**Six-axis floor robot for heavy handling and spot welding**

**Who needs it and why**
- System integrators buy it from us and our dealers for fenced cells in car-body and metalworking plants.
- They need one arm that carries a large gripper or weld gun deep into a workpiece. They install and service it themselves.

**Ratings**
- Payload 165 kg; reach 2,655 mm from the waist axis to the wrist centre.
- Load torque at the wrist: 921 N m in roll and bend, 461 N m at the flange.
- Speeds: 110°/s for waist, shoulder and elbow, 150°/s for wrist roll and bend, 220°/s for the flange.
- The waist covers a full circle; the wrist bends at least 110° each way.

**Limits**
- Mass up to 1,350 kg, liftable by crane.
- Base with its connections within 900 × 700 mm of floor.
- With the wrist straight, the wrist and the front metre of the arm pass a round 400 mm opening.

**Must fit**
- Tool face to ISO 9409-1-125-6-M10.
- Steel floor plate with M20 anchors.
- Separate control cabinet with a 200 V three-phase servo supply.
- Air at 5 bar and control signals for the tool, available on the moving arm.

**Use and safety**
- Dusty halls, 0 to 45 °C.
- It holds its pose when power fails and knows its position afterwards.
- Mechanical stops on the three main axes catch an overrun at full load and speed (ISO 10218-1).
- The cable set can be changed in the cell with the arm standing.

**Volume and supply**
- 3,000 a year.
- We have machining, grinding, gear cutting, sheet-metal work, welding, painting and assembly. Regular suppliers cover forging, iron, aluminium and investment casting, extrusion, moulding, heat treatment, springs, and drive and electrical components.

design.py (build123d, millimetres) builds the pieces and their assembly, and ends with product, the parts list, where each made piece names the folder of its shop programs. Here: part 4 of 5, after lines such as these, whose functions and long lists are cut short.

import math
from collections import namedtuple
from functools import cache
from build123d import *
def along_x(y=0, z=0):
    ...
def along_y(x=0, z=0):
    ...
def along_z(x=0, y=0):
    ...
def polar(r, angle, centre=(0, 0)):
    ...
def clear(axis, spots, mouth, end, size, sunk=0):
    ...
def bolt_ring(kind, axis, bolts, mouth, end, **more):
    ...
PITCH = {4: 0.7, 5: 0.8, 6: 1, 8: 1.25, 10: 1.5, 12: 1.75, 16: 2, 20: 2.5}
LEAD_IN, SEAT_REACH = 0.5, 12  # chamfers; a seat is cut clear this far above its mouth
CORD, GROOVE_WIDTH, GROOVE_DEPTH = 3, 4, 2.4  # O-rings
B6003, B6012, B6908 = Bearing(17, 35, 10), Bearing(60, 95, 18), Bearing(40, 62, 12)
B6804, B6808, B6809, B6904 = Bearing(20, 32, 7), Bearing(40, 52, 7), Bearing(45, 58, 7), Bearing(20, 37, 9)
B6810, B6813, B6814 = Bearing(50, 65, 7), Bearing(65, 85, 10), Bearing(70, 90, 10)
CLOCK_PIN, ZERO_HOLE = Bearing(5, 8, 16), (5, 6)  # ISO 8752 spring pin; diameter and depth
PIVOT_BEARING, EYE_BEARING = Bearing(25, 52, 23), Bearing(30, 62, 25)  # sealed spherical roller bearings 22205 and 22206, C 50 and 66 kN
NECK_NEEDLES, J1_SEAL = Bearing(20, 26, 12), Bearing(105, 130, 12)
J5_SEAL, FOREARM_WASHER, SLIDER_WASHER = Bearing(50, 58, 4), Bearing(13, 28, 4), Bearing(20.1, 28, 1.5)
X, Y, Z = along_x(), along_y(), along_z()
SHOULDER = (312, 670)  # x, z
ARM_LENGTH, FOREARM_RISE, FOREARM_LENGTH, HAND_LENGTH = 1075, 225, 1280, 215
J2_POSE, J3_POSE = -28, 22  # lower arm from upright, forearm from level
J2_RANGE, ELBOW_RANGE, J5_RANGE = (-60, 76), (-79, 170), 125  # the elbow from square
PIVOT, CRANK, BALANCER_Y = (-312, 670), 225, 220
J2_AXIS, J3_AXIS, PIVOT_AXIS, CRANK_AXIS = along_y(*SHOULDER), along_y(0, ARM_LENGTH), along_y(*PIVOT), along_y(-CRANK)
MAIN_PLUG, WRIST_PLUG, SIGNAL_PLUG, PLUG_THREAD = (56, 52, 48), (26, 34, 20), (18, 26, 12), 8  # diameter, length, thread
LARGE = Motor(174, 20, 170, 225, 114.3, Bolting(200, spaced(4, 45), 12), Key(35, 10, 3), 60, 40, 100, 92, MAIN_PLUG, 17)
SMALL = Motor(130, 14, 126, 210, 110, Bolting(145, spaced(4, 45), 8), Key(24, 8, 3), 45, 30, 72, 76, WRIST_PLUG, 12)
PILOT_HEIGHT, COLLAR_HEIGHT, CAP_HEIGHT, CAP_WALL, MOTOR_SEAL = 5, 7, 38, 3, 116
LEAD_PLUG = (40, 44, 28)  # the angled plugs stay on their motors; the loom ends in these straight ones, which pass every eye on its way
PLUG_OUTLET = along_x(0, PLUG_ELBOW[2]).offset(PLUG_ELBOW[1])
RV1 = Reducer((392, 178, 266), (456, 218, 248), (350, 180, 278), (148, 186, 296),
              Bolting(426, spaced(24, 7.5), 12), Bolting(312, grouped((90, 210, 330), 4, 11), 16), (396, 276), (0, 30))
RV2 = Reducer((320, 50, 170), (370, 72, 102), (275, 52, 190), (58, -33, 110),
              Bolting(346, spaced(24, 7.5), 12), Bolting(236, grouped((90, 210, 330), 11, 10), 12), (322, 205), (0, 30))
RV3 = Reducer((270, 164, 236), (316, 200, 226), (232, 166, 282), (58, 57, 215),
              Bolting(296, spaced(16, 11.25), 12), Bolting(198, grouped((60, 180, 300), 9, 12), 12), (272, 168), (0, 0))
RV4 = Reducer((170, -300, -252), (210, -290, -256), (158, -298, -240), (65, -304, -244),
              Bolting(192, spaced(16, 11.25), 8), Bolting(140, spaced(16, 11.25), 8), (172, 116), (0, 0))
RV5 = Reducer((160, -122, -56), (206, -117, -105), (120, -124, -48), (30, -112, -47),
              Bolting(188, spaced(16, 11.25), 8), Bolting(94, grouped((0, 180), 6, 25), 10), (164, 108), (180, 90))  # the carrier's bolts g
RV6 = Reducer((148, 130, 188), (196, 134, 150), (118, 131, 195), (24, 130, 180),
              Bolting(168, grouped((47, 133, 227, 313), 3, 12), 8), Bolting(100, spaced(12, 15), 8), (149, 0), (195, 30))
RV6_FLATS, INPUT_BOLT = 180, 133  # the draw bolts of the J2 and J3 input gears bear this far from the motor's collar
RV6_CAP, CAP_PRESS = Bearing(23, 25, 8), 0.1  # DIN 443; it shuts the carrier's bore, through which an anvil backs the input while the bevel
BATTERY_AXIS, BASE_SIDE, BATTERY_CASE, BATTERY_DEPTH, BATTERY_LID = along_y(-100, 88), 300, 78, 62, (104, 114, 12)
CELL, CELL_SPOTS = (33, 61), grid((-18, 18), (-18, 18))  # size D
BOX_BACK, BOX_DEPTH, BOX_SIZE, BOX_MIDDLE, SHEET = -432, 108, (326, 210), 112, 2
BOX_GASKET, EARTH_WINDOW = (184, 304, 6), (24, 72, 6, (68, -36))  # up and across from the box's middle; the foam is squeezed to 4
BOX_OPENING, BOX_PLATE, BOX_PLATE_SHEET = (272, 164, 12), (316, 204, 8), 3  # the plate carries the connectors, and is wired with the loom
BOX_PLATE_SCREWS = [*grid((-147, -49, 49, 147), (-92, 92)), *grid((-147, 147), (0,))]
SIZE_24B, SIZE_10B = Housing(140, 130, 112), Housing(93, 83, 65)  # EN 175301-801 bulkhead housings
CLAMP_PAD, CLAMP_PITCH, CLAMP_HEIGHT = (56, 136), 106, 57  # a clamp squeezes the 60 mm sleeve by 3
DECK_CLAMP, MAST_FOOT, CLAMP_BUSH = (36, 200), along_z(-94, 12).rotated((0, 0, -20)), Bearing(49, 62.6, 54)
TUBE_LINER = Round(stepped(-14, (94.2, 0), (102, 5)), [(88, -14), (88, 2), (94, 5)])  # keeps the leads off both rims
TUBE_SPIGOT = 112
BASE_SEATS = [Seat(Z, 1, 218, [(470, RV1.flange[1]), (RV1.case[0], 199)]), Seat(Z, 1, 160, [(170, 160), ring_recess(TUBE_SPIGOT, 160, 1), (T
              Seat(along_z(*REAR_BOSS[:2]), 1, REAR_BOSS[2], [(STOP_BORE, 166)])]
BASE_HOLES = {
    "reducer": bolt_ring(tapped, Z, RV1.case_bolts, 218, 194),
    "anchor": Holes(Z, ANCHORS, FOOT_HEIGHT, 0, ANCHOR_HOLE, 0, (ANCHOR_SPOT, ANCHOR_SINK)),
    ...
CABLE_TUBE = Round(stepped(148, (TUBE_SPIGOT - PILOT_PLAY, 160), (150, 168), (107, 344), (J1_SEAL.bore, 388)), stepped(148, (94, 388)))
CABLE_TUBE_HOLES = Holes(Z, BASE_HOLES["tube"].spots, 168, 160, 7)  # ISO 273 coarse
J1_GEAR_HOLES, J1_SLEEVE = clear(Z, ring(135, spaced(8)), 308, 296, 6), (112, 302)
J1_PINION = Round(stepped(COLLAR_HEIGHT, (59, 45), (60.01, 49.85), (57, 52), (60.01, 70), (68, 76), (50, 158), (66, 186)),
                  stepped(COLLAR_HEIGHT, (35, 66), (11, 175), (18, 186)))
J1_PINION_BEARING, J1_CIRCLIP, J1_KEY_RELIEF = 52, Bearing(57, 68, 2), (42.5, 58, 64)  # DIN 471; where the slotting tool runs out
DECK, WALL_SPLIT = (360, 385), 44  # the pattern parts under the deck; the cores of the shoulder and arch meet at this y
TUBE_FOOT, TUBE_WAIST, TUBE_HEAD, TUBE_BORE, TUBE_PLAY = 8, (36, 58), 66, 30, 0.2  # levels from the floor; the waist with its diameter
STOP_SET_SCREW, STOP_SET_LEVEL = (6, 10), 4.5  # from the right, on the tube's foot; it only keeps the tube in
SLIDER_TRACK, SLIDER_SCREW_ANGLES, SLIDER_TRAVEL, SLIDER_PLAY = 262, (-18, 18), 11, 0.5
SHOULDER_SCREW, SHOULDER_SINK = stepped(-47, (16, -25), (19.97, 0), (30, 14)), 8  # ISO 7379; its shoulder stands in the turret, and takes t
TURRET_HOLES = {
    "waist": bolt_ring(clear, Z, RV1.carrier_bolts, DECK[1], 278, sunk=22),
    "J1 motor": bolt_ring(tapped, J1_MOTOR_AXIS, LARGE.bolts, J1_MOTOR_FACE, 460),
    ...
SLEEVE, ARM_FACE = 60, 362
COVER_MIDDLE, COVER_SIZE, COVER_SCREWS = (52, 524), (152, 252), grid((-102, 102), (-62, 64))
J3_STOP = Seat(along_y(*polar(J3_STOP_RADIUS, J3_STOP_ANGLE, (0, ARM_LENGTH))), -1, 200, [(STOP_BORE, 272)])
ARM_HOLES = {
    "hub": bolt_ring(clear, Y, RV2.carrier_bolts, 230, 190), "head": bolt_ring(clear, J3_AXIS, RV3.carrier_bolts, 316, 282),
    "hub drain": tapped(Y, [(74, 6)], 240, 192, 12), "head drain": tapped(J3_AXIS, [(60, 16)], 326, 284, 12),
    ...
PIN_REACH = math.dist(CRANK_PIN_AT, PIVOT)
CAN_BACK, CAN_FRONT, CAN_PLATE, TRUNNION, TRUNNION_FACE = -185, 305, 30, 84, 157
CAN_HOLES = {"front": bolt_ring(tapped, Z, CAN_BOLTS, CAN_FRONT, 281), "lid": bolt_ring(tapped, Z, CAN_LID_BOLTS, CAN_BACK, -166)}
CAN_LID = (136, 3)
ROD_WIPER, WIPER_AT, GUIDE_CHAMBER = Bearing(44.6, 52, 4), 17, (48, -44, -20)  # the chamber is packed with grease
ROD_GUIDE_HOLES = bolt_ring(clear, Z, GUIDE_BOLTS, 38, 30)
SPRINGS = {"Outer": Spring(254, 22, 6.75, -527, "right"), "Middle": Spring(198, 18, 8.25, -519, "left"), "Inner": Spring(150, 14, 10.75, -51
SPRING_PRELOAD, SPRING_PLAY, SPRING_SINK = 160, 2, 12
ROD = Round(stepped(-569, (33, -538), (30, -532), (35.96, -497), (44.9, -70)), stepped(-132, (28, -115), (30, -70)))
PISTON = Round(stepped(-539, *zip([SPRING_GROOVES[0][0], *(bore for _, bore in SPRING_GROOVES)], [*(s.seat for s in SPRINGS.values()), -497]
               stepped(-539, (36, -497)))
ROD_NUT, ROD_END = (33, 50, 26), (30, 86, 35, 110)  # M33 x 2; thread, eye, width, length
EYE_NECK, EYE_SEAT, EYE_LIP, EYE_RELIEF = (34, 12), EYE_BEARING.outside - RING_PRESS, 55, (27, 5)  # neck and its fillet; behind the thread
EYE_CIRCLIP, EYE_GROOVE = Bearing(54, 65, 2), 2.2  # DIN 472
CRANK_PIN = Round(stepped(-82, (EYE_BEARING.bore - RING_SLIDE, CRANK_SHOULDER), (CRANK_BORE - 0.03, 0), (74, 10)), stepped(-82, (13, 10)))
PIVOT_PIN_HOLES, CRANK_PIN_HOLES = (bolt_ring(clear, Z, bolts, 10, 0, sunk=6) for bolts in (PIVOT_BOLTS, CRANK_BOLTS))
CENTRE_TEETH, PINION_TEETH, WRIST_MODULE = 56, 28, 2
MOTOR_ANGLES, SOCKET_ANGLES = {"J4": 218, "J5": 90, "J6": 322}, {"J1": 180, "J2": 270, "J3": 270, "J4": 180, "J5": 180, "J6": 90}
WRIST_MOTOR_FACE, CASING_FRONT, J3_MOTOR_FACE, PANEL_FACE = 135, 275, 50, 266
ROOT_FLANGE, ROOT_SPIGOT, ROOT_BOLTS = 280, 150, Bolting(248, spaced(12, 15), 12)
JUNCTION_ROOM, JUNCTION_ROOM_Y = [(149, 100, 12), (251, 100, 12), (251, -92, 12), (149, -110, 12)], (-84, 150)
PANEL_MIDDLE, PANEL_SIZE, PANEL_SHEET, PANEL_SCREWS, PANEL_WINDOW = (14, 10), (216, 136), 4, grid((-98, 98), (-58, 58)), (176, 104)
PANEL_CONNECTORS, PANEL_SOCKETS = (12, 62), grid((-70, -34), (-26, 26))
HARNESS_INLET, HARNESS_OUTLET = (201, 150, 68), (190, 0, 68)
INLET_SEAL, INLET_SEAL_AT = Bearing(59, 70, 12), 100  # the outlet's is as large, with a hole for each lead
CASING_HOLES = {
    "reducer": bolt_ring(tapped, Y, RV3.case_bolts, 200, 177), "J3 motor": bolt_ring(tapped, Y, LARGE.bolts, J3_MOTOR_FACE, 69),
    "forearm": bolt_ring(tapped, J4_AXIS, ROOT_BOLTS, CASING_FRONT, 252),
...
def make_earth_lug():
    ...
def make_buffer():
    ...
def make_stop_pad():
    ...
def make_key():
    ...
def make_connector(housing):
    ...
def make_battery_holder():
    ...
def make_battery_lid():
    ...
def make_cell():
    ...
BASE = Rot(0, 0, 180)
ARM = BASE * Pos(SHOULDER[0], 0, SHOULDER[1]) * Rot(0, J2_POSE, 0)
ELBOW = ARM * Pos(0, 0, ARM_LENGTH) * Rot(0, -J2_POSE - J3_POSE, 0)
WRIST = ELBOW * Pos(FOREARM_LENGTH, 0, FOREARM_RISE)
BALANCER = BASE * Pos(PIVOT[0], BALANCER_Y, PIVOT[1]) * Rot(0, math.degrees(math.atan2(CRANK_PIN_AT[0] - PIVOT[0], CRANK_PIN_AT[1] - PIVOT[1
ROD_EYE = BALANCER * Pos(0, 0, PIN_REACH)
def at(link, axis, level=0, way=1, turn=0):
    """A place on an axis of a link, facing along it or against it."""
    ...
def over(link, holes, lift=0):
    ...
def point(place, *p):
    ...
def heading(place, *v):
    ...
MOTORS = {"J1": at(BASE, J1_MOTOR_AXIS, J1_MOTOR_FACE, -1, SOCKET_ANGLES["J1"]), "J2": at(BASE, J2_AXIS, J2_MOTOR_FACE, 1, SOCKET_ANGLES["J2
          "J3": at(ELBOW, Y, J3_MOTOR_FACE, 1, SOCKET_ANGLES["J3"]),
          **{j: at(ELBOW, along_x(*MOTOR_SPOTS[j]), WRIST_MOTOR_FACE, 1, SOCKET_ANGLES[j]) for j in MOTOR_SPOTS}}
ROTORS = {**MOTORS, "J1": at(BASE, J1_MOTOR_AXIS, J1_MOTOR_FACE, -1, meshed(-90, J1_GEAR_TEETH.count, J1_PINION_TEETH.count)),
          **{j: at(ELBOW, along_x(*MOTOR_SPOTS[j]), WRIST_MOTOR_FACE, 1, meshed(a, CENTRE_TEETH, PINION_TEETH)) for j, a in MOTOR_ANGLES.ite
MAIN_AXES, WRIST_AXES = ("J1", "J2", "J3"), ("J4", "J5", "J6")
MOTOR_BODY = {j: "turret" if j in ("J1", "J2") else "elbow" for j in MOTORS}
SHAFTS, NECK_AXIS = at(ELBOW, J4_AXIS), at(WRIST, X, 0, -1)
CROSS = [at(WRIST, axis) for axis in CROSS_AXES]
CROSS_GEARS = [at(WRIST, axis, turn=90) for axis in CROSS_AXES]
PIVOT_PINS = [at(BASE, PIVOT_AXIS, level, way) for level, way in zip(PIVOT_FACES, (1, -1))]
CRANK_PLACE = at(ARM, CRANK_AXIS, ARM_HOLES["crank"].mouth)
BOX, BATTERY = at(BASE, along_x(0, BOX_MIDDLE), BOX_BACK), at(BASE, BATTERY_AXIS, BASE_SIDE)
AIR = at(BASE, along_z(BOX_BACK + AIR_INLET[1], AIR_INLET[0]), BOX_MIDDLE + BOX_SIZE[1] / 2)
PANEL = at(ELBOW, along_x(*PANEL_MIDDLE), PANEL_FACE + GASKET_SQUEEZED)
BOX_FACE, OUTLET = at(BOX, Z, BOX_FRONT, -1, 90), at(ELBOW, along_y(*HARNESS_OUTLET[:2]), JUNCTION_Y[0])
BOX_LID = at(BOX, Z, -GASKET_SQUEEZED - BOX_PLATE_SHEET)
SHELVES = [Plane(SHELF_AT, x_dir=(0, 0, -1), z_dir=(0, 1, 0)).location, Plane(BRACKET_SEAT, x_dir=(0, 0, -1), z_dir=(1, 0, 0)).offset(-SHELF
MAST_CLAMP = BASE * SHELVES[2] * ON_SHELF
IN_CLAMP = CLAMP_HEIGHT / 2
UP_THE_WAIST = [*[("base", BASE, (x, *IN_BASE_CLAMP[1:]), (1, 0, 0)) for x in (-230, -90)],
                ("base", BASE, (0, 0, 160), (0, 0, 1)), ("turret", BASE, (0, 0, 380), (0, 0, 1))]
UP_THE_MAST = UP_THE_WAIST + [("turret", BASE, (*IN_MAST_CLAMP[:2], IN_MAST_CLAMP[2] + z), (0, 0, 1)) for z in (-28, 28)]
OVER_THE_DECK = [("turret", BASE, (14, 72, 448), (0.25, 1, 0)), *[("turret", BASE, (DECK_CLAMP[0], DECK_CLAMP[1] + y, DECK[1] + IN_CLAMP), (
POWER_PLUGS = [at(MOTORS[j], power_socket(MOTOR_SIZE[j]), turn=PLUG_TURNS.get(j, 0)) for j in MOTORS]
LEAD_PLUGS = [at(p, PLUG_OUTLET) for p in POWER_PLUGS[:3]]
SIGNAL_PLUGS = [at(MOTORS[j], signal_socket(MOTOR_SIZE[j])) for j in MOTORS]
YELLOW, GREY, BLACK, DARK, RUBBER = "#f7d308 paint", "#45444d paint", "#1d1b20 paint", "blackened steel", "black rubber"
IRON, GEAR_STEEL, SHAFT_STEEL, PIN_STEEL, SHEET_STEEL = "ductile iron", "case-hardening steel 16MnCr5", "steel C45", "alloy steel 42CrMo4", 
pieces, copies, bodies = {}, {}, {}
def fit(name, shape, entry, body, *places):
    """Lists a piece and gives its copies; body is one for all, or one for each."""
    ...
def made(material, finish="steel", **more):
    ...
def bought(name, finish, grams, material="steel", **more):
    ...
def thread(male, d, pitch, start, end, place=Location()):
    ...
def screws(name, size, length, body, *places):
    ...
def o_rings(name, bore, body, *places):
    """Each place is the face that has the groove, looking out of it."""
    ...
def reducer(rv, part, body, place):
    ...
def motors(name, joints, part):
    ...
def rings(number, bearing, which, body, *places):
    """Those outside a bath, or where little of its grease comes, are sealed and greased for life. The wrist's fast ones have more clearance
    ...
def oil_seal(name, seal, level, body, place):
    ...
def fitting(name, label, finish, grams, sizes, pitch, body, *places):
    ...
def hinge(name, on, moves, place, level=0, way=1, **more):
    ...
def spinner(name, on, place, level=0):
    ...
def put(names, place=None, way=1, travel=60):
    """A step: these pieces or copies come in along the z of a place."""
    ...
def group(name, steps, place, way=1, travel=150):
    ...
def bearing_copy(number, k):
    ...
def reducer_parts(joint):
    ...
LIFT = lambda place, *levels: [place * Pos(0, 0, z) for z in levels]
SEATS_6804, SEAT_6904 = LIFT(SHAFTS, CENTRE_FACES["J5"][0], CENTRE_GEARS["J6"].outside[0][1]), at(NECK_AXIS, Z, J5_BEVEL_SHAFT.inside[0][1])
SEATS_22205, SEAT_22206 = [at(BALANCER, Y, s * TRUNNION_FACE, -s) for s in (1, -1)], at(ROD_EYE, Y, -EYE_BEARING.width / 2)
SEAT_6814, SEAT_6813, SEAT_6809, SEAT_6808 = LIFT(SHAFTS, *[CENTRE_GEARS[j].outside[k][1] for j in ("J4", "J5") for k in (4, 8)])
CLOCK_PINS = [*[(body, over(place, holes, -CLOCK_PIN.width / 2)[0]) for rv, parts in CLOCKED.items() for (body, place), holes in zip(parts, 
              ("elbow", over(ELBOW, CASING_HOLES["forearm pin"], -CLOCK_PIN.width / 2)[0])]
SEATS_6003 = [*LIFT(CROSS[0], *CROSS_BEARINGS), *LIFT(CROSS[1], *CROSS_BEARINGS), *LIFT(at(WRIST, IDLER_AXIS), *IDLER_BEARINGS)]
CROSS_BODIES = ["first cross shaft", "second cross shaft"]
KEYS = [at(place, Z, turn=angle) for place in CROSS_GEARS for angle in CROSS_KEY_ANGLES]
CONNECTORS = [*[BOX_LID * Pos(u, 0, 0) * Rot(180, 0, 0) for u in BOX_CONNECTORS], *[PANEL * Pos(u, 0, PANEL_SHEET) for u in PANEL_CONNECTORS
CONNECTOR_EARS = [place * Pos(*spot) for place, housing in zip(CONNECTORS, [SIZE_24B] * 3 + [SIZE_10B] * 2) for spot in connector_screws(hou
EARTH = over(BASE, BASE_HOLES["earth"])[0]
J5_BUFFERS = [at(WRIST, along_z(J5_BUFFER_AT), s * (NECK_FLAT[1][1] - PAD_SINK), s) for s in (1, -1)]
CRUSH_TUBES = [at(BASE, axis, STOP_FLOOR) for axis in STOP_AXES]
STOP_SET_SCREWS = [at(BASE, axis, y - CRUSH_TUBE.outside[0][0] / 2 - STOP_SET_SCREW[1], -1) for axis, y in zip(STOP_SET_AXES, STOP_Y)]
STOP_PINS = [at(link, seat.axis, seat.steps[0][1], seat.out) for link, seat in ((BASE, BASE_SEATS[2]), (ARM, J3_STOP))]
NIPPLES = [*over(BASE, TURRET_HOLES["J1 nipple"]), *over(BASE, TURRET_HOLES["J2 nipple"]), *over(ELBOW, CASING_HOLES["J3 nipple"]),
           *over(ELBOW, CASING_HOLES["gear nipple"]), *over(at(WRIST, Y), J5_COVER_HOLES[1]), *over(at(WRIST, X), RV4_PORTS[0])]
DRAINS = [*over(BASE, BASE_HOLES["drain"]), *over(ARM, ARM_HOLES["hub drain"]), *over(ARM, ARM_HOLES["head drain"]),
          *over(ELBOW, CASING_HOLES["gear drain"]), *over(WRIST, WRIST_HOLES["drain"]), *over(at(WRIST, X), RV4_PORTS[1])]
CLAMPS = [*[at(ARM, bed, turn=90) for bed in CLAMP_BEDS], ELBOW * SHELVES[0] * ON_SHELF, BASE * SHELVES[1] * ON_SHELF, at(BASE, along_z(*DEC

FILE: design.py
CLAMP_BODIES = ["lower arm", "lower arm", "elbow", "base", "turret", "turret"]
NUTTED = (4, 5, 6, 7, 10, 11)  # the clamps' feet that stand on a bracket
CLAMP_FEET = [place * Pos(s * CLAMP_PITCH / 2, 0, 0) for place in CLAMPS for s in (1, -1)]

if __name__ == "__main__":
    assembly = Compound(children=[
        *fit("Base", make_base(), made(IRON, GREY), "base", BASE),  # Base
        *fit("Cable tube", make_cable_tube(), made(SHAFT_STEEL, DARK), "base", BASE),  # Cable tube
        *o_rings("Tube O-ring", TUBE_SPIGOT, "base", at(BASE, Z, BASE_SEATS[1].mouth)),  # Tube O-ring
        *fit("Earth lug", make_earth_lug(), bought("ring terminal DIN 46234, M6, 10 mm2", "zinc steel", 3, "copper"), "base", EARTH),  # Earth lug
        *screws("Earth screw", 6, 10, "base", *LIFT(EARTH, EARTH_LUG.width)),  # Earth screw
        *fit("Stop pin", make_stop_pin(), made(PIN_STEEL, DARK), ["base", "lower arm"], *STOP_PINS),  # Stop pin
        *fit("Clock pin", make_ring(CLOCK_PIN), bought("heavy spring pin ISO 8752, 8 x 16", DARK, 4), [body for body, _ in CLOCK_PINS], *[place for _, place in CLOCK_PINS]),  # Clock pin
        *screws("Tube screw", 6, 18, "base", *over(BASE, CABLE_TUBE_HOLES)),  # Tube screw
        *fit("Tube liner", make_turned(TUBE_LINER), bought("slit edge bush for a 94 bore", "black plastic", 22, "PA6"), "base", at(BASE, Z, CABLE_TUBE.inside[0][1], -1), at(BASE, Z, CABLE_TUBE.inside[-1][1])),  # Tube liner
        *fit("Waist bracket", make_elbow_bracket(), made(SHEET_STEEL, YELLOW, folder="elbow_bracket"), ["base", "turret"], *[BASE * shelf for shelf in SHELVES[1:]]),  # Waist bracket
        *screws("Waist bracket screw", 8, 16, ["base", "base", "turret", "turret"], *over(BASE, BASE_HOLES["bracket"], SHELF.thickness), *over(BASE, TURRET_HOLES["mast"], SHELF.thickness)),  # Waist bracket screw
        *fit("Connector box", make_connector_box(), made(SHEET_STEEL, GREY), "base", BOX),  # Connector box
        *fit("Box front", make_box_front(), made(SHEET_STEEL, GREY), "base", BOX_FACE),  # Box front
        *fit("Connector plate", make_connector_plate(), made(SHEET_STEEL, GREY), "base", BOX_LID),  # Connector plate
        *fit("Plate gasket", make_plate_gasket(), made("rubber NBR", RUBBER), "base", at(BOX, Z, -GASKET)),  # Plate gasket
        *fit("Plate nut", make_turned(PLATE_NUT), {"bought": "CLINCH M5"}, "base", *[BOX * Pos(*spot, SHEET) for spot in BOX_PLATE_SCREWS]),  # Plate nut
        *screws("Plate screw", 5, 10, "base", *[at(BOX_LID, along_z(*spot), 0, -1) for spot in BOX_PLATE_SCREWS]),  # Plate screw
        *fit("Box gasket", make_box_gasket(), made("foam", RUBBER), "base", at(BOX_FACE, Z, -BOX_GASKET[2])),  # Box gasket
        *fit("Cable entry block", make_entry_block(), bought("split cable entry grommet for 16 leads, IP54", RUBBER, 190, "rubber EPDM"), "base", BOX_FACE),  # Cable entry block
        *screws("Box screw", 6, 12, "base", *over(BASE, BASE_HOLES["box 1"], SHEET), *over(BASE, BASE_HOLES["box -1"], SHEET)),  # Box screw
        *fit("Battery holder", make_battery_holder(), bought("battery case for 4 D cells, 6 V, with 0.5 A fuse", "black plastic", 150, "ABS"), "base", BATTERY),  # Battery holder
        *fit("Battery lid", make_battery_lid(), bought("battery case lid with contacts", "black plastic", 60, "ABS"), "base", BATTERY),  # Battery lid
        *fit("Backup cell", make_cell(), bought("alkaline cell, size D, 1.5 V", "zinc steel", 140), "base", *[BATTERY * Pos(*spot, 3 - CELL[1]) for spot in CELL_SPOTS]),  # Backup cell
        *screws("Battery screw", 5, 20, "base", *over(BASE, BASE_HOLES["battery"], BATTERY_LID[2])),  # Battery screw
        *reducer(RV1, "case", "base", BASE),  # J1 reducer case
        *reducer(RV1, "carrier", "turret", BASE),  # J1 reducer carrier
        *reducer(RV1, "input", "J1 centre gear", BASE),  # J1 reducer input
        *o_rings("J1 case O-ring", RV1.seal[0], "base", at(BASE, Z, RV1.flange[1], -1)),  # J1 case O-ring
        *o_rings("J1 carrier O-ring", RV1.seal[1], "turret", at(BASE, Z, RV1.carrier[2])),  # J1 carrier O-ring
        *screws("J1 case bolt", 12, 50, "base", *over(BASE, BASE_HOLES["reducer"], RV1.flange[2] - RV1.flange[1])),  # J1 case bolt
        *fit("J1 centre gear", make_j1_centre_gear(), made(GEAR_STEEL), "J1 centre gear", BASE),  # J1 centre gear
        *screws("Centre gear screw", 6, 20, "J1 centre gear", *over(BASE, J1_GEAR_HOLES)),  # Centre gear screw

        *fit("J1 pinion", make_j1_pinion(), made(GEAR_STEEL), "J1 rotor", ROTORS["J1"]),  # J1 pinion
        *fit("J1 circlip", make_circlip(J1_CIRCLIP), bought("circlip DIN 471, 60 x 2", DARK, 13, "spring steel", flexible=True), "J1 rotor", *LIFT(ROTORS["J1"], J1_PINION_BEARING - J1_CIRCLIP.width)),  # J1 circlip
        *screws("J1 draw bolt", 10, 130, "J1 rotor", *LIFT(ROTORS["J1"], J1_PINION.inside[-2][1])),  # J1 draw bolt
        *fit("Turret", make_turret(), made(IRON, YELLOW), "turret", BASE),  # Turret
        *fit("J1 oil seal", make_oil_seal(J1_SEAL), bought("radial shaft seal 105 x 130 x 12 NBR", RUBBER, 70, "rubber NBR"), "turret", at(BASE, Z, DECK[0])),  # J1 oil seal
        *screws("Turret bolt", 16, 110, "turret", *over(BASE, TURRET_HOLES["waist"], -TURRET_HOLES["waist"].sink[1])),  # Turret bolt
        *fit("Stop slider", make_stop_slider(), made("structural steel S355", YELLOW), "stop slider", at(BASE, Z, TURRET_HOLES["slider"].mouth + SHOULDER_SINK + SHOULDER_SCREW[1][1])),  # Stop slider
        *fit("Slider washer", make_ring(SLIDER_WASHER), bought("shim ring DIN 988, 20 x 28 x 1.5", "steel", 4), "turret", *over(BASE, TURRET_HOLES["slider"])),  # Slider washer
        *fit("Slider screw", make_shoulder_screw(), bought("shoulder screw ISO 7379, 20 x 25, M16", DARK, 165, threads=[thread(True, 16, PITCH[16], SHOULDER_SCREW[1][1], SHOULDER_SCREW[0][1])]), "turret", *over(BASE, TURRET_HOLES["slider"], -SHOULDER_SCREW[1][1] - SHOULDER_SINK)),  # Slider screw
        *fit("J2 crush tube", make_j2_crush_tube(), made("mild steel S235", YELLOW), "turret", *CRUSH_TUBES),  # J2 crush tube
        *fit("Stop set screw", make_set_screw(*STOP_SET_SCREW), {"bought": "ISO4026 M6x10", "finish": DARK}, "turret", *STOP_SET_SCREWS),  # Stop set screw
        *fit("J2 stop buffer", make_buffer(), bought("urethane stop buffer 46 x 12, M8 stud", RUBBER, 45, "rubber", threads=[thread(True, 8, PITCH[8], 0, -BUFFER_STUD)]), "turret", *[at(place, Z, TUBE_HEAD) for place in CRUSH_TUBES]),  # J2 stop buffer
        *fit("Cable guide", make_cable_guide(), made(SHEET_STEEL, YELLOW), "turret", BASE * Pos(*CABLE_GUIDE_AT) * Rot(90, 0, 0)),  # Cable guide
        *fit("Guide grommet", make_grommet(), bought("open grommet 64 for a 70 hole in 3 mm sheet", RUBBER, 12, "rubber EPDM"), "turret", at(BASE, along_x(*GUIDE_EYE[1:]), GUIDE_EYE[0] - GROMMET.width / 2)),  # Guide grommet
        *screws("Guide screw", 8, 16, "turret", *over(BASE, TURRET_HOLES["guide"], CABLE_GUIDE.thickness)),  # Guide screw
        *motors("Main motor", MAIN_AXES, "stator"),  # Main motor stator
        *motors("Main motor", MAIN_AXES, "rotor"),  # Main motor rotor
        *motors("Main motor", MAIN_AXES, "bearing"),  # Main motor bearing
        *motors("Main motor", MAIN_AXES, "brake"),  # Main motor brake
        *motors("Main motor", MAIN_AXES, "encoder"),  # Main motor encoder
        *screws("Main motor bolt", 12, 35, [MOTOR_BODY[j] for j in MAIN_AXES for _ in range(4)], *[p for j in MAIN_AXES for p in over(MOTORS[j], bolt_ring(clear, Z, LARGE.bolts, -LARGE.plate, 0))]),  # Main motor bolt
        *reducer(RV2, "case", "turret", at(BASE, J2_AXIS)),  # J2 reducer case
        *reducer(RV2, "carrier", "lower arm", at(ARM, Y)),  # J2 reducer carrier
        *reducer(RV2, "input", "J2 rotor", at(BASE, J2_AXIS, turn=SOCKET_ANGLES["J2"])),  # J2 reducer input
        *o_rings("J2 case O-ring", RV2.seal[0], "turret", at(BASE, J2_AXIS, RV2.flange[1], -1)),  # J2 case O-ring
        *o_rings("J2 carrier O-ring", RV2.seal[1], "lower arm", at(ARM, Y, RV2.carrier[2])),  # J2 carrier O-ring
        *screws("J2 case bolt", 12, 50, "turret", *over(BASE, TURRET_HOLES["reducer"], RV2.flange[2] - RV2.flange[1])),  # J2 case bolt
        *fit("Lower arm", make_lower_arm(), made(IRON, YELLOW), "lower arm", ARM),  # Lower arm
        *screws("Shoulder bolt", 12, 60, "lower arm", *over(ARM, ARM_HOLES["hub"])),  # Shoulder bolt
        *screws("Elbow bolt", 12, 50, "lower arm", *over(ARM, ARM_HOLES["head"])),  # Elbow bolt
        *fit("Arm cover", make_arm_cover(), made(SHEET_STEEL, YELLOW), "lower arm", at(ARM, along_y(*COVER_MIDDLE), ARM_FACE)),  # Arm cover
        *screws("Arm cover screw", 6, 12, "lower arm", *over(ARM, ARM_HOLES["cover"], SHEET)),  # Arm cover screw
        *fit("J3 stop buffer", make_j3_stop_buffer(), made("PA6 cast", "black plastic"), "lower arm", at(ARM, J3_STOP.axis, J3_STOP.mouth, -1)),  # J3 stop buffer
        *fit("Cable clamp", make_cable_clamp(), made(SHEET_STEEL, YELLOW), CLAMP_BODIES, *CLAMPS),  # Cable clamp
        *fit("Clamp bush", make_clamp_bush((0, IN_CLAMP, CLAMP_BUSH.bore)), bought("slit cable block for a 49 mm bundle", RUBBER, 140, "rubber EPDM"), "base", CLAMPS[3]),  # Clamp bush
        *fit("Deck bush", make_lead_bush(CLAMPS[4], UP_THE_WAIST + OVER_THE_DECK, slice(2, None)),
             bought("slit cable block for one 17, three 12 and seven 6 mm leads", RUBBER, 200, "rubber EPDM"), "turret", CLAMPS[4]),  # Deck bush
        *fit("Mast bush", make_lead_bush(MAST_CLAMP, UP_THE_MAST, slice(2)), bought("slit cable block for two 17 and two 6 mm leads", RUBBER, 210, "rubber EPDM"), "turret", MAST_CLAMP),  # Mast bush
        *screws("Clamp screw", 6, 12, [body for body in CLAMP_BODIES for _ in range(2)], *[p * Pos(0, 0, SHEET) for p in CLAMP_FEET]),  # Clamp screw
        *fit("Clamp nut", make_nut(6, 10, 5.2), {"bought": "ISO4032 M6", "finish": DARK}, [CLAMP_BODIES[k // 2] for k in NUTTED], *[at(CLAMP_FEET[k], Z, -SHELF.thickness, -1) for k in NUTTED]),  # Clamp nut
        *fit("Balancer can", make_balancer_can(), made(IRON, YELLOW), "balancer can", BALANCER),  # Balancer can
        *fit("Balancer plate", make_balancer_plate(), made("structural steel S355", YELLOW), "balancer can", at(BALANCER, Z, CAN_FRONT)),  # Balancer plate
        *screws("Balancer bolt", 12, 50, "balancer can", *over(BALANCER, CAN_HOLES["front"], CAN_PLATE)),  # Balancer bolt
        *fit("Balancer lid", make_balancer_lid(), made(SHEET_STEEL, YELLOW), "balancer can", at(BALANCER, Z, CAN_BACK, -1)),  # Balancer lid
        *screws("Lid screw", 8, 16, "balancer can", *over(BALANCER, CAN_HOLES["lid"], CAN_LID[1])),  # Lid screw
        *fit("Rod guide", make_rod_guide(), made("phosphor bronze", "bronze"), "balancer can", at(BALANCER, Z, CAN_FRONT)),  # Rod guide
        *fit("Rod wiper", make_oil_seal(ROD_WIPER), bought("wiper ring 45 x 52 x 4 NBR", RUBBER, 4, "rubber NBR"), "balancer can", at(BALANCER, Z, CAN_FRONT + WIPER_AT + ROD_WIPER.width, -1)),  # Rod wiper
        *screws("Rod guide screw", 8, 25, "balancer can", *over(at(BALANCER, Z, CAN_FRONT), ROD_GUIDE_HOLES)),  # Rod guide screw
        *fit("Balancer rod", make_balancer_rod(), made(PIN_STEEL, "chrome", threads=[thread(False, ROD_END[0], 2, ROD.inside[-1][1], ROD.inside[-2][1])]), "balancer rod", ROD_EYE),  # Balancer rod
        *fit("Balancer piston", make_balancer_piston(), made(SHAFT_STEEL, DARK), "balancer rod", ROD_EYE),  # Balancer piston
        *fit("Piston nut", make_nut(*ROD_NUT), bought("hexagon nut ISO 8673 M33 x 2", DARK, 290, threads=[thread(False, ROD_NUT[0], 2, 0, ROD_NUT[2])]), "balancer rod", at(ROD_EYE, Z, PISTON.outside[0][1], -1)),  # Piston nut
        *fit("Rod end", make_rod_end(), made("structural steel S355", DARK, threads=[thread(True, ROD_END[0], 2, ROD.outside[-1][1] - EYE_RELIEF[1], -ROD_END[3])]), "balancer rod", ROD_EYE),  # Rod end
        *rings(22206, EYE_BEARING, "inner", "lower arm", SEAT_22206),  # Bearing 22206 inner ring
        *rings(22206, EYE_BEARING, "outer", "balancer rod", SEAT_22206),  # Bearing 22206 outer ring
        *fit("Eye circlip", make_circlip(EYE_CIRCLIP), bought("circlip DIN 472, 62 x 2", DARK, 11, "spring steel", flexible=True), "balancer rod", *LIFT(SEAT_22206, EYE_BEARING.width)),  # Eye circlip
        *fit("Outer spring", make_spring(SPRINGS["Outer"]), made("spring steel", DARK), "balancer can", at(BALANCER, Z, CAN_FRONT + SPRING_SINK, -1)),  # Outer spring
        *fit("Middle spring", make_spring(SPRINGS["Middle"]), made("spring steel", DARK), "balancer can", at(BALANCER, Z, CAN_FRONT + SPRING_SINK, -1)),  # Middle spring
        *fit("Inner spring", make_spring(SPRINGS["Inner"]), made("spring steel", DARK), "balancer can", at(BALANCER, Z, CAN_FRONT + SPRING_SINK, -1)),  # Inner spring
        *rings(22205, PIVOT_BEARING, "inner", "turret", *SEATS_22205),  # Bearing 22205 inner ring
        *rings(22205, PIVOT_BEARING, "outer", "balancer can", *SEATS_22205),  # Bearing 22205 outer ring
        *fit("Pivot pin", make_pivot_pin(), made(PIN_STEEL, DARK), "turret", *PIVOT_PINS),  # Pivot pin
        *screws("Pivot screw", 6, 16, "turret", *[p for pin in PIVOT_PINS for p in over(pin, PIVOT_PIN_HOLES, -6)]),  # Pivot screw
        *fit("Crank pin", make_crank_pin(), made(PIN_STEEL, DARK), "lower arm", CRANK_PLACE),  # Crank pin
        *screws("Crank screw", 6, 16, "lower arm", *over(CRANK_PLACE, CRANK_PIN_HOLES, -6)),  # Crank screw
        *fit("Crank sleeve", make_crank_sleeve(), made(PIN_STEEL, DARK), "lower arm", CRANK_PLACE),  # Crank sleeve
        *screws("Crank bolt", 12, 110, "lower arm", *LIFT(CRANK_PLACE, CRANK_PIN.outside[-1][1])),  # Crank bolt
        *reducer(RV3, "case", "elbow", at(ELBOW, Y)),  # J3 reducer case
        *reducer(RV3, "carrier", "lower arm", at(ARM, J3_AXIS)),  # J3 reducer carrier
        *reducer(RV3, "input", "J3 rotor", at(ELBOW, Y, turn=SOCKET_ANGLES["J3"])),  # J3 reducer input
        *screws("Input draw bolt", 10, 100, ["J2 rotor", "J3 rotor"], *[at(ROTORS[j], Z, COLLAR_HEIGHT + INPUT_BOLT) for j in ("J2", "J3")]),  # Input draw bolt
        *o_rings("J3 case O-ring", RV3.seal[0], "elbow", at(ELBOW, Y, RV3.flange[1], -1)),  # J3 case O-ring
        *o_rings("J3 carrier O-ring", RV3.seal[1], "lower arm", at(ARM, J3_AXIS, RV3.carrier[2])),  # J3 carrier O-ring
        *screws("J3 case bolt", 12, 45, "elbow", *over(ELBOW, CASING_HOLES["reducer"], RV3.flange[2] - RV3.flange[1])),  # J3 case bolt
        *fit("Elbow casing", make_elbow_casing(), made(IRON, YELLOW), "elbow", ELBOW),  # Elbow casing
        *fit("Elbow bracket", make_elbow_bracket(), made(SHEET_STEEL, YELLOW), "elbow", ELBOW * SHELVES[0]),  # Elbow bracket
        *screws("Bracket screw", 8, 16, "elbow", *over(ELBOW, CASING_HOLES["shelf"], SHELF.thickness)),  # Bracket screw
        *fit("Tool panel", make_tool_panel(), made("mild steel S235", YELLOW), "elbow", PANEL),  # Tool panel
        *fit("Panel gasket", make_panel_gasket(), made("rubber NBR", RUBBER), "elbow", at(PANEL, Z, -GASKET_SQUEEZED)),  # Panel gasket
        *fit("Inlet grommet", make_ring(INLET_SEAL), bought("slit grommet for a 60 sleeve in a 68 hole", RUBBER, 16, "rubber EPDM"), "elbow", at(ELBOW, along_z(*HARNESS_INLET[:2]), INLET_SEAL_AT)),  # Inlet grommet
        *fit("Outlet grommet", make_outlet_seal(), bought("slit grommet for six leads in a 68 hole", RUBBER, 45, "rubber EPDM"), "elbow", OUTLET),  # Outlet grommet
        *fit("Blanking plug", make_set_screw(8, 8), {"bought": "ISO4026 M8x8", "finish": DARK}, "elbow", *[at(ELBOW, along_x(*spot), JUNCTION_ROOM[0][0] - 1) for spot in CASING_HOLES["ties"].spots], *over(ELBOW * Pos(0, 0, FOREARM_RISE), FOREARM_HOLES["vent"])),  # Blanking plug
        *screws("Panel screw", 6, 16, "elbow", *over(ELBOW, CASING_HOLES["panel"], GASKET_SQUEEZED + PANEL_SHEET)),  # Panel screw
        *fit("Base connector", make_connector(SIZE_24B), bought("keyed heavy-duty connector size 24 B, bulkhead housing with gasket and modular insert, 690 V, main motor contacts 100 A", "#7d858c paint", 520, "aluminium"), "base", *CONNECTORS[:2]),  # Base connector
        *fit("Signal connector", make_connector(SIZE_24B), bought("keyed heavy-duty connector size 24 B, bulkhead housing with gasket and insert, 108 poles, 250 V 10 A", "#7d858c paint", 340, "aluminium"), "base", CONNECTORS[2]),  # Signal connector
        *fit("Tool connector", make_connector(SIZE_10B), bought("keyed heavy-duty connector size 10 B, bulkhead housing with insert, 250 V 10 A", "#7d858c paint", 210, "aluminium"), "elbow", *CONNECTORS[3:]),  # Tool connector
        *screws("Connector screw", 4, 10, ["base"] * 12 + ["elbow"] * 8, *[p * Pos(0, 0, 4) for p in CONNECTOR_EARS]),  # Connector screw
        *fit("Connector nut", make_turned(CLINCH_NUT), {"bought": "CLINCH M4"}, "base", *[at(p, Z, -BOX_PLATE_SHEET, -1) for p in CONNECTOR_EARS[:12]]),  # Connector nut
        *fitting("Tool coupling", "bulkhead coupling M16 x 1.5", "#7d858c paint", 60, (*PANEL_SOCKET, AIR_BORE), 1.5, "elbow", *[PANEL * Pos(*spot, PANEL_SHEET) for spot in PANEL_SOCKETS]),  # Tool coupling
        *fitting("Air inlet", "bulkhead air union M16 x 1.5", GREY, 120, (*AIR_FITTING, AIR_BORE), 1.5, "base", AIR),  # Air inlet
        *fit("Bulkhead nut", make_nut(*THIN_NUT), {"bought": "ISO4035 M16x1.5"}, ["base"] + ["elbow"] * 4, at(AIR, Z, -SHEET, -1), *[at(PANEL, along_z(*spot), 0, -1) for spot in PANEL_SOCKETS]),  # Bulkhead nut
        *motors("Wrist motor", WRIST_AXES, "stator"),  # Wrist motor stator
        *motors("Wrist motor", WRIST_AXES, "rotor"),  # Wrist motor rotor
        *motors("Wrist motor", WRIST_AXES, "bearing"),  # Wrist motor bearing
        *motors("Wrist motor", WRIST_AXES, "brake"),  # Wrist motor brake
        *motors("Wrist motor", WRIST_AXES, "encoder"),  # Wrist motor encoder
        *screws("Wrist motor bolt", 8, 25, "elbow", *[p for j in WRIST_AXES for p in over(MOTORS[j], bolt_ring(clear, Z, SMALL.bolts, -SMALL.plate, 0))]),  # Wrist motor bolt
        *o_rings("Motor O-ring", MOTOR_SEAL, list(MOTOR_BODY.values()), *MOTORS.values()),  # Motor O-ring
        *fit("Power plug", make_plug(MAIN_PLUG), bought("keyed angled motor and brake plug with socket, 6 poles, 100 A", BLACK, 260, "aluminium", threads=[thread(True, MAIN_PLUG[2], 1, 0, -PLUG_THREAD), thread(False, LEAD_PLUG[2], 1, 0, -PLUG_THREAD - 1, PLUG_OUTLET.location)]), [MOTOR_BODY[j] for j in MAIN_AXES], *POWER_PLUGS[:3]),  # Power plug
        *fit("Lead plug", make_plug(LEAD_PLUG), bought("keyed straight motor and brake plug, 6 poles, 100 A", BLACK, 130, "aluminium", threads=[thread(True, LEAD_PLUG[2], 1, 0, -PLUG_THREAD)]), [MOTOR_BODY[j] for j in MAIN_AXES], *LEAD_PLUGS),  # Lead plug
        *fit("Wrist power plug", make_plug(WRIST_PLUG), bought("keyed motor and brake plug, 6 poles, 40 A", BLACK, 70, "aluminium", threads=[thread(True, WRIST_PLUG[2], 1, 0, -PLUG_THREAD)]), "elbow", *POWER_PLUGS[3:]),  # Wrist power plug
        *fit("Signal plug", make_plug(SIGNAL_PLUG), bought("keyed signal plug, 10 poles", BLACK, 25, "aluminium", threads=[thread(True, SIGNAL_PLUG[2], 1, 0, -PLUG_THREAD)]), list(MOTOR_BODY.values()), *SIGNAL_PLUGS),  # Signal plug
        *fit("J4 pinion", make_pinion("J4"), made(GEAR_STEEL), "J4 rotor", ROTORS["J4"]),  # J4 pinion
        *fit("J5 pinion", make_pinion("J5"), made(GEAR_STEEL), "J5 rotor", ROTORS["J5"]),  # J5 pinion
        *fit("J6 pinion", make_pinion("J6"), made(GEAR_STEEL), "J6 rotor", ROTORS["J6"]),  # J6 pinion
        *fit("Pinion washer", make_ring(PINION_WASHER), bought("hardened shaft-end washer 10.5 x 30 x 6", "steel", 29), [f"{j} rotor" for j in WRIST_AXES], *[at(ROTORS[j], Z, pinion_teeth(j).end) for j in WRIST_AXES]),  # Pinion washer
        *screws("J4 draw bolt", 10, 65, "J4 rotor", at(ROTORS["J4"], Z, pinion_teeth("J4").end + PINION_WASHER.width)),  # J4 draw bolt
        *screws("J5 draw bolt", 10, 45, "J5 rotor", at(ROTORS["J5"], Z, pinion_teeth("J5").end + PINION_WASHER.width)),  # J5 draw bolt
        *screws("J6 draw bolt", 10, 25, "J6 rotor", at(ROTORS["J6"], Z, pinion_teeth("J6").end + PINION_WASHER.width)),  # J6 draw bolt
        *fit("J4 centre gear", make_centre_gear("J4"), made(GEAR_STEEL), "J4 shaft", SHAFTS),  # J4 centre gear
        *fit("J5 centre gear", make_centre_gear("J5"), made(GEAR_STEEL), "J5 shaft", SHAFTS),  # J5 centre gear
        *fit("J6 centre gear", make_centre_gear("J6"), made(GEAR_STEEL), "J6 shaft", SHAFTS),  # J6 centre gear
        *fit("J4 drive shaft", make_drive_shaft("J4"), made(PIN_STEEL, DARK), "J4 shaft", SHAFTS),  # J4 drive shaft
        *fit("J5 drive shaft", make_drive_shaft("J5"), made(PIN_STEEL, DARK), "J5 shaft", SHAFTS),  # J5 drive shaft
        *fit("J6 drive shaft", make_drive_shaft("J6"), made(PIN_STEEL, DARK), "J6 shaft", SHAFTS),  # J6 drive shaft
        *fit("Shaft set screw", make_set_screw(5, 5), {"bought": "ISO4026 M5x5", "finish": DARK}, [f"{j} shaft" for j in WRIST_AXES], *[p for j in WRIST_AXES for p in over(SHAFTS, KEEPER_HOLES[j], -0.5)]),  # Shaft set screw
        *fit("Wave spring", make_ring(WAVE_SPRING), bought("nested wave spring 26 x 31.5, free 6, 250 N at 3", "steel", 5, "spring steel"), "elbow", at(SEATS_6804[1], Z, 0, -1)),  # Wave spring
        *oil_seal("J4 shaft seal", *SHAFT_SEALS["J4"], "elbow", SHAFTS),  # J4 shaft seal
        *oil_seal("J5 shaft seal", *SHAFT_SEALS["J5"], "J4 shaft", SHAFTS),  # J5 shaft seal
        *oil_seal("J6 shaft seal", *SHAFT_SEALS["J6"], "J5 shaft", SHAFTS),  # J6 shaft seal
        *rings(6804, B6804, "inner", "J6 shaft", *SEATS_6804),  # Bearing 6804 inner ring
        *rings(6804, B6804, "outer", ["J5 shaft", "elbow"], *SEATS_6804),  # Bearing 6804 outer ring
        *rings(6904, B6904, "inner", "J6 shaft", SEAT_6904),  # Bearing 6904 inner ring
        *rings(6904, B6904, "outer", "J5 shaft", SEAT_6904),  # Bearing 6904 outer ring
        *rings(6808, B6808, "inner", "J5 shaft", SEAT_6808),  # Bearing 6808 inner ring
        *rings(6808, B6808, "outer", "J4 shaft", SEAT_6808),  # Bearing 6808 outer ring
        *rings(6809, B6809, "inner", "J5 shaft", SEAT_6809),  # Bearing 6809 inner ring
        *rings(6809, B6809, "outer", "J4 shaft", SEAT_6809),  # Bearing 6809 outer ring
        *rings(6813, B6813, "inner", "J4 shaft", SEAT_6813),  # Bearing 6813 inner ring
        *rings(6813, B6813, "outer", "elbow", SEAT_6813),  # Bearing 6813 outer ring
        *rings(6814, B6814, "inner", "J4 shaft", SEAT_6814),  # Bearing 6814 inner ring
        *rings(6814, B6814, "outer", "elbow", SEAT_6814),  # Bearing 6814 outer ring
        *rings(6012, B6012, "inner", "J1 rotor", *LIFT(ROTORS["J1"], J1_PINION_BEARING)),  # Bearing 6012 inner ring
        *rings(6012, B6012, "outer", "turret", *LIFT(ROTORS["J1"], J1_PINION_BEARING)),  # Bearing 6012 outer ring
        *fit("Forearm", make_forearm(), made("aluminium A356", YELLOW), "elbow", ELBOW * Pos(0, 0, FOREARM_RISE)),  # Forearm
        *o_rings("Forearm O-ring", ROOT_SPIGOT, "elbow", *LIFT(SHAFTS, CASING_FRONT)),  # Forearm O-ring
        *fit("Forearm washer", make_ring(FOREARM_WASHER), bought("hardened washer 13 x 28 x 4", DARK, 15), "elbow", *over(ELBOW * Pos(0, 0, FOREARM_RISE), FOREARM_HOLES["root"])),  # Forearm washer
        *screws("Forearm bolt", 12, 45, "elbow", *over(ELBOW * Pos(0, 0, FOREARM_RISE), FOREARM_HOLES["root"], FOREARM_WASHER.width)),  # Forearm bolt
        *reducer(RV4, "case", "elbow", at(WRIST, X)),  # J4 reducer case
        *reducer(RV4, "carrier", "wrist", at(WRIST, X)),  # J4 reducer carrier
        *reducer(RV4, "input", "J4 shaft", at(WRIST, X)),  # J4 reducer input
        *o_rings("J4 case O-ring", RV4.seal[0], "elbow", at(WRIST, X, RV4.flange[1], -1)),  # J4 case O-ring
        *o_rings("J4 carrier O-ring", RV4.seal[1], "wrist", at(WRIST, X, RV4.carrier[2])),  # J4 carrier O-ring
        *screws("J4 case bolt", 8, 55, "elbow", *over(WRIST, bolt_ring(clear, X, RV4.case_bolts, RV4.flange[2], RV4.flange[1]))),  # J4 case bolt
        *fit("Wrist housing", make_wrist_housing(), made(IRON, YELLOW), "wrist", WRIST),  # Wrist housing
        *screws("Wrist bolt", 8, 60, "wrist", *over(WRIST, WRIST_HOLES["roll"])),  # Wrist bolt
        *fit("Neck cartridge", make_neck_cartridge(), made(SHAFT_STEEL, DARK), "wrist", NECK_AXIS),  # Neck cartridge

        *fit("Neck shim", make_shim(NECK_SHIM, NECK_HOLES), made("stainless steel 304"), "wrist", *LIFT(NECK_AXIS, NECK_FLANGE - SHIM)),  # Neck shim
        *fit("Neck O-ring", make_o_ring(67), {"bought": f"ORING 67x{CORD}", "material": "rubber NBR"}, "wrist", *LIFT(NECK_AXIS, NECK_GROOVE + GROOVE_WIDTH / 2)),  # Neck O-ring
        *fit("Neck spacer", make_ring(NECK_SPACER), made(PIN_STEEL, DARK), "J5 shaft", *LIFT(NECK_AXIS, NECK_BEARINGS[0] + B6908.width)),  # Neck spacer
        *oil_seal("J5 neck seal", *NECK_SEALS["J5"], "wrist", NECK_AXIS),  # J5 neck seal
        *fit("J6 neck seal", make_oil_seal(NECK_SEALS["J6"][0]), bought("sealing ring G 20 x 26 x 4 NBR", RUBBER, 2, "rubber NBR"), "J5 shaft", *LIFT(NECK_AXIS, NECK_SEALS["J6"][1])),  # J6 neck seal
        *fit("J5 stop buffer", make_stop_pad(), bought("urethane pad 40 x 40 x 6, 95 Shore A", RUBBER, 11, "rubber"), "wrist", *J5_BUFFERS),  # J5 stop buffer
        *screws("Neck screw", 6, 18, "wrist", *over(NECK_AXIS, NECK_HOLES)),  # Neck screw
        *rings(6908, B6908, "inner", "J5 shaft", *LIFT(NECK_AXIS, *NECK_BEARINGS)),  # Bearing 6908 inner ring
        *rings(6908, B6908, "outer", "wrist", *LIFT(NECK_AXIS, *NECK_BEARINGS)),  # Bearing 6908 outer ring
        *fit("Lock nut", make_lock_nut(), bought("self-locking bearing nut M40 x 1.5", "steel", 85, threads=[thread(False, LOCK_NUT.bore, 1.5, 0, LOCK_NUT.width)]), "J5 shaft", *LIFT(NECK_AXIS, NECK_BEARINGS[1] + B6908.width)),  # Lock nut
        *fit("J5 bevel pinion", make_j5_bevel_pinion(), made(GEAR_STEEL), "J5 shaft", NECK_AXIS),  # J5 bevel pinion
        *fit("J6 bevel pinion", make_j6_bevel_pinion(), made(GEAR_STEEL), "J6 shaft", NECK_AXIS),  # J6 bevel pinion
        *fit("Neck needle bearing", make_ring(NECK_NEEDLES), bought("needle bearing HK 2012, packed with grease", "steel", 14), "J5 shaft", *LIFT(NECK_AXIS, NEEDLES_AT)),  # Neck needle bearing
        *fit("J5 bevel gear", make_j5_bevel_gear(), made(GEAR_STEEL), "J5 input", at(WRIST, Y, 0, -1, -90)),  # J5 bevel gear
        *reducer(RV5, "case", "hand", at(WRIST, Y)),  # J5 reducer case
        *reducer(RV5, "carrier", "wrist", at(WRIST, Y)),  # J5 reducer carrier
        *reducer(RV5, "input", "J5 input", at(WRIST, Y, turn=-90)),  # J5 reducer input
        *o_rings("J5 case O-ring", RV5.seal[0], "hand", at(WRIST, Y, RV5.flange[2])),  # J5 case O-ring
        *o_rings("J5 carrier O-ring", RV5.seal[1], "wrist", at(WRIST, Y, RV5.carrier[2])),  # J5 carrier O-ring
        *screws("J5 carrier bolt", 10, 80, "wrist", *over(at(WRIST, Y), J5_CARRIER_HOLES, -J5_CARRIER_HOLES.sink[1])),  # J5 carrier bolt
        *fit("Tilting housing", make_tilting_housing(), made(IRON, YELLOW), "hand", WRIST),  # Tilting housing
        *fit("J5 cover", make_j5_cover(), made("aluminium 6061-T6", YELLOW), "hand", at(WRIST, Y)),  # J5 cover
        *o_rings("J5 cover O-ring", RV5.case[0], "hand", at(WRIST, Y, RV5.flange[1])),  # J5 cover O-ring
        *fit("J5 oil seal", make_oil_seal(J5_SEAL), bought("sealing ring G 50 x 58 x 4 NBR", RUBBER, 5, "rubber NBR"), "wrist", at(WRIST, Y, BARREL_Y[1] - B6810.width - J5_SEAL.width - LEAD_IN)),  # J5 oil seal
        *screws("J5 case bolt", 8, 30, "hand", *over(WRIST, HAND_HOLES["ring"], RV5.flange[2] - RV5.flange[1])),  # J5 case bolt
        *screws("J5 cover screw", 5, 20, "hand", *over(at(WRIST, Y), J5_COVER_HOLES[0])),  # J5 cover screw
        *rings(6810, B6810, "inner", "hand", at(WRIST, Y, BARREL_Y[1], -1)),  # Bearing 6810 inner ring
        *rings(6810, B6810, "outer", "wrist", at(WRIST, Y, BARREL_Y[1], -1)),  # Bearing 6810 outer ring
        *fit("Cross cartridge", make_cross_cartridge(), made(SHAFT_STEEL, DARK), "hand", *CROSS),  # Cross cartridge
        *fit("Cartridge O-ring", make_o_ring(45), {"bought": f"ORING 45x{CORD}", "material": "rubber NBR"}, "hand", *LIFT(CROSS[0], CROSS_CARTRIDGE.outside[2][1] + GROOVE_WIDTH / 2)),  # Cartridge O-ring
        *screws("Cartridge screw", 5, 16, "hand", *[p for place in CROSS for p in over(place, CROSS_HOLES)]),  # Cartridge screw
        *fit("Bevel cross shaft", make_bevel_cross_shaft(), made(GEAR_STEEL), CROSS_BODIES, *CROSS_GEARS),  # Bevel cross shaft
        *rings(6003, B6003, "inner", [b for b in CROSS_BODIES for _ in CROSS_BEARINGS] + ["hand"] * 2, *SEATS_6003),  # Bearing 6003 inner ring
        *rings(6003, B6003, "outer", ["hand"] * 4 + ["idler"] * 2, *SEATS_6003),  # Bearing 6003 outer ring
        *fit("Cross shim", make_shim(CROSS_SHIM, CROSS_HOLES), made("stainless steel 304"), "hand", *[at(p, Z, GEAR_FLOOR) for p in CROSS]),  # Cross shim
        *fit("Cross spacer", make_ring(CROSS_SPACER), made(PIN_STEEL, DARK), CROSS_BODIES, *[at(p, Z, CROSS_BEARINGS[0] + B6003.width) for p in CROSS]),  # Cross spacer
        *fit("Key", make_key(), bought("parallel key DIN 6885 A 5 x 5 x 14", "steel", 3), [b for b in CROSS_BODIES for _ in CROSS_KEY_ANGLES], *KEYS),  # Key
        *fit("Side gear", make_side_gear(), made(GEAR_STEEL), CROSS_BODIES, *CROSS_GEARS),  # Side gear
        *fit("Side gear nut", make_nut(*THIN_NUT), {"bought": "ISO4035 M16x1.5"}, CROSS_BODIES, *[at(p, Z, SIDE_TEETH.end) for p in CROSS]),  # Side gear nut
        *fit("Idler pin", make_idler_pin(), made(PIN_STEEL, DARK), "hand", at(WRIST, IDLER_AXIS)),  # Idler pin
        *fit("Idler gear", make_idler_gear(), made(GEAR_STEEL), "idler", at(WRIST, IDLER_AXIS, turn=180 / SIDE_TEETH.count)),  # Idler gear
        *fit("Idler circlip", make_circlip(IDLER_CIRCLIP), bought("circlip DIN 471, 17 x 1", DARK, 1, "spring steel", flexible=True), "hand", at(WRIST, IDLER_AXIS, IDLER_GROOVE)),  # Idler circlip
        *fit("Wrist side cover", make_wrist_side_cover(), made("aluminium 5052-H32", YELLOW), "hand", at(WRIST, Y, CHEEK_FACE + GASKET_SQUEEZED)),  # Wrist side cover
        *fit("Side cover gasket", make_side_cover_gasket(), made("rubber NBR", RUBBER), "hand", at(WRIST, Y, CHEEK_FACE)),  # Side cover gasket
        *fit("Cover plug", make_set_screw(5, 5), {"bought": "ISO4026 M5x5", "finish": DARK}, "hand", *over(at(WRIST, Y, CHEEK_FACE + GASKET_SQUEEZED), COVER_PLUGS)),  # Cover plug
        *screws("Side cover screw", 5, 16, "hand", *over(WRIST, HAND_HOLES["cover"], GASKET_SQUEEZED + SIDE_COVER)),  # Side cover screw
        *fit("Outlet plug", make_set_screw(8, 8), {"bought": "ISO4026 M8x8", "finish": DARK}, "hand", *[at(WRIST, along_x(*spot), HAND_RECESS[1] - 9, -1) for spot in HAND_HOLES["plugs"].spots]),  # Outlet plug
        *fit("J6 bevel gear", make_j6_bevel_gear(), made(GEAR_STEEL), "J6 input", at(WRIST, X, 2 * SIDE_CENTRES)),  # J6 bevel gear
        *reducer(RV6, "case", "hand", at(WRIST, X)),  # J6 reducer case
        *reducer(RV6, "carrier", "flange", at(WRIST, X)),  # J6 reducer carrier
        *reducer(RV6, "input", "J6 input", at(WRIST, X)),  # J6 reducer input
        *fit("J6 sealing cap", make_sealing_cap(RV6_CAP), bought("steel sealing cap DIN 443, 25 x 8", DARK, 8), "flange", at(WRIST, X, RV6.carrier[2] - LEAD_IN - RV6_CAP.width)),  # J6 sealing cap
        *o_rings("J6 case O-ring", RV6.seal[0], "hand", at(WRIST, X, RV6.flange[1], -1)),  # J6 case O-ring
        *screws("J6 case bolt", 8, 30, "hand", *over(WRIST, HAND_HOLES["nose"], RV6.flange[2] - RV6.flange[1])),  # J6 case bolt
        *fit("Tool flange", make_tool_flange(), made(SHAFT_STEEL, DARK), "flange", at(WRIST, X)),  # Tool flange
        *screws("Flange bolt", 8, 25, "flange", *over(at(WRIST, X), TOOL_HOLES["carrier"], -TOOL_HOLES["carrier"].sink[1])),  # Flange bolt
        *fitting("Grease nipple", "grease nipple DIN 71412 M10", "zinc steel", 8, NIPPLE, PITCH[10], ["turret", "turret", "elbow", "elbow", "hand", "elbow"], *NIPPLES),  # Grease nipple
        *fit("Drain bolt", make_fitting(*DRAIN_BOLT), {"bought": "ISO4017 M12x16", "finish": DARK}, ["base", "lower arm", "lower arm", "elbow", "wrist", "elbow"], *DRAINS),  # Drain bolt
    ])

    LEFT, FORWARD = at(BASE, Y), at(WRIST, X)
    ELBOW_POSE = J2_POSE + J3_POSE
    WRIST_GEARING = -CENTRE_TEETH / PINION_TEETH
    pin_reach = lambda j2: math.dist(polar(CRANK, 180 - j2, SHOULDER), PIVOT) - PIN_REACH
    pressed = {"Turret-1": ["J1 oil seal-1"], "Balancer can-1": copies["Bearing 22205 outer ring"], "J1 pinion-1": ["Bearing 6012 inner ring-1"], "Rod guide-1": ["Rod wiper-1"],
               "J4 centre gear-1": ["Bearing 6814 inner ring-1", "Bearing 6813 inner ring-1", "J5 shaft seal-1"],
               "J5 centre gear-1": ["Bearing 6809 inner ring-1", "Bearing 6808 inner ring-1", "J6 shaft seal-1"],
               "J6 centre gear-1": copies["Bearing 6804 inner ring"], "Forearm-1": ["J4 shaft seal-1"], "Rod end-1": ["Bearing 22206 outer ring-1"], "Cable tube-1": copies["Tube liner"],
               "Elbow casing-1": ["Inlet grommet-1", "Outlet grommet-1", "Clock pin-13"], "Connector box-1": copies["Plate nut"], "Connector plate-1": copies["Connector nut"],
               **{f"{j} reducer {part}-1": [f"Clock pin-{2 * n + k + 1}"] for n, j in enumerate(MOTORS) for k, part in enumerate(("case", "carrier"))},
               "J5 bevel pinion-1": ["Bearing 6904 outer ring-1", "J6 neck seal-1", "Neck needle bearing-1", *copies["Bearing 6908 inner ring"]], "J6 bevel pinion-1": ["Bearing 6904 inner ring-1"],
               "Neck cartridge-1": ["J5 neck seal-1"], "Wrist housing-1": ["Bearing 6810 outer ring-1", "J5 oil seal-1"],
               "Base-1": ["Stop pin-1"], "Stop pin-2": ["Lower arm-1", "J3 stop buffer-1"],
               "J5 bevel gear-1": ["J5 reducer input-1"], "J6 bevel gear-1": ["J6 reducer input-1"], "J6 sealing cap-1": ["J6 reducer carrier-1"],
               "Idler pin-1": ["Tilting housing-1"], "Idler gear-1": copies["Bearing 6003 outer ring"][4:],
               **{f"Bevel cross shaft-{k + 1}": copies["Bearing 6003 inner ring"][2 * k:2 * k + 2] for k in (0, 1)}}

    def sealed_reducer(joint, place, way, *more):
        """A reducer takes its pins and O-rings on the bench, and goes into its seat."""
        n = 2 * list(MOTORS).index(joint)
        steps = [put(reducer_parts(joint)), put(f"Clock pin-{n + 1}", place, -way, 80), put(f"Clock pin-{n + 2}", place, 1, 40), put(f"{joint} case O-ring", place, -way, 80)]
        if f"{joint} carrier O-ring" in copies:
            steps.append(put(f"{joint} carrier O-ring", place, 1, 40))
        return group(f"{joint} reducer", [*steps, *more], place, way, 220)

    def drive_shaft(joint):
        return [put(f"{joint} drive shaft", FORWARD, 1, 1000), put(f"Shaft set screw-{WRIST_AXES.index(joint) + 1}", at(SHAFTS, KEEPER_AXES[joint]))]

    def centre_gear(joint, seal, *bearings):
        return group(f"{joint} gear", [put(f"{joint} centre gear"), put(seal, FORWARD, -1, 100), *[put(bearing_copy(number, 1), FORWARD, 1, 140) for number in bearings]], FORWARD, 1, 1000)

    def cross_shaft(k, *more):
        return group(f"cross shaft {k}", [
            put(f"Cross cartridge-{k}"), put(bearing_copy(6003, 2 * k - 1), LEFT, -1), put(f"Cross spacer-{k}", LEFT), put(bearing_copy(6003, 2 * k), LEFT), put(f"Bevel cross shaft-{k}", LEFT, -1, 100),
            *[put(f"Key-{n + 1}", at(KEYS[n], X)) for n in (2 * k - 2, 2 * k - 1)], put(f"Side gear-{k}", LEFT), put(f"Side gear nut-{k}", LEFT),
            put(f"Cross shim-{k}", LEFT, -1, 80), *more], LEFT) + [put(copies["Cartridge screw"][2 * k - 2:2 * k], LEFT)]

    def clamped(k, bush):
        """A waist clamp is shut round its leads on its bracket, before that is fitted."""
        feet = (2 * k - 2, 2 * k - 1)
        return [put(bush, CLAMPS[k - 1]), put(f"Cable clamp-{k}", CLAMPS[k - 1], 1, 70), put([copies["Clamp screw"][n] for n in feet], CLAMPS[k - 1]),
                put([copies["Clamp nut"][NUTTED.index(n)] for n in feet], CLAMPS[k - 1], -1, 20)]

    product = {
        "name": "Six-axis industrial robot arm, 165 kg",
        "yearly": 3000,
        "pieces": pieces,
        "bodies": bodies,
        "joins": [[seat, copy, "press"] for seat, held in pressed.items() for copy in held]
        + [["Connector box-1", "Box front-1", "weld"], ["Box front-1", "Bulkhead nut-1", "weld"], ["Box front-1", "Box gasket-1", "glue"], *[["Wrist housing-1", pad, "glue"] for pad in copies["J5 stop buffer"]]],
        "joints": [
            hinge("J1", "base", "turret", BASE, RV1.flange[1], range=[-180, 180]),
            hinge("J2", "turret", "lower arm", at(BASE, J2_AXIS), RV2.flange[2], range=[a - J2_POSE for a in J2_RANGE]),
            hinge("J3", "lower arm", "elbow", at(ELBOW, Y), RV3.flange[1], -1, range=[a - ELBOW_POSE for a in ELBOW_RANGE]),
            hinge("J4", "elbow", "wrist", FORWARD, RV4.flange[2], range=[-360, 360]),
            hinge("J5", "wrist", "hand", CROSS[0], 0, -1, range=[-J5_RANGE, J5_RANGE]),
            hinge("J6", "hand", "flange", FORWARD, RV6.flange[2], range=[-360, 360]),
            hinge("stop slider", "turret", "stop slider", BASE, RV1.case[2], range=[-SLIDER_TRAVEL, SLIDER_TRAVEL]),
            hinge("balancer swing", "turret", "balancer can", at(BALANCER, Y)),
            {"name": "balancer stroke", "type": "slide", "on": "balancer can", "moves": "balancer rod", "at": point(BALANCER, 0, 0, CAN_FRONT), "axis": heading(BALANCER, 0, 0, 1),
             "range": [pin_reach(0) - 1, pin_reach(J2_RANGE[1]) + 1]},
            spinner("J1 centre gear", "turret", BASE, RV1.flange[1]),
            *[spinner(f"{j} rotor", MOTOR_BODY[j], MOTORS[j]) for j in MOTORS],
            spinner("J4 shaft", "elbow", SHAFTS, CASING_FRONT), spinner("J5 input", "hand", CROSS[0], RV5.case[2]), spinner("J5 shaft", "wrist", FORWARD, -NECK_BEARINGS[1]),
            spinner("J6 input", "hand", FORWARD, RV6.flange[2]), spinner("idler", "hand", at(WRIST, IDLER_AXIS), IDLER_BEARINGS[1]),
            *[spinner(body, "hand", place, GEAR_FLOOR) for body, place in zip(CROSS_BODIES, CROSS)],
            spinner("J6 shaft", "elbow", SEATS_6804[1], B6804.width / 2)],
        "loops": [{"between": ["balancer rod", "lower arm"], "at": point(ROD_EYE, 0, 0, 0), "axis": heading(LEFT, 0, 0, 1)}],
        "springs": [{"copy": f"{name} spring-1", "from": ["balancer can", point(BALANCER, 0, 0, CAN_FRONT + SPRING_SINK)], "to": ["balancer rod", point(ROD_EYE, 0, 0, spring.seat)]}
                    for name, spring in SPRINGS.items()],
        "stops": [{"joint": "stop slider", "at": s * SLIDER_TRAVEL, "between": ["Stop slider-1", "Slider screw-1"]} for s in (1, -1)],
        "followers": [{"joint": "stop slider", "between": ["Stop slider-1", "Stop pin-1"], "pushed": True}],
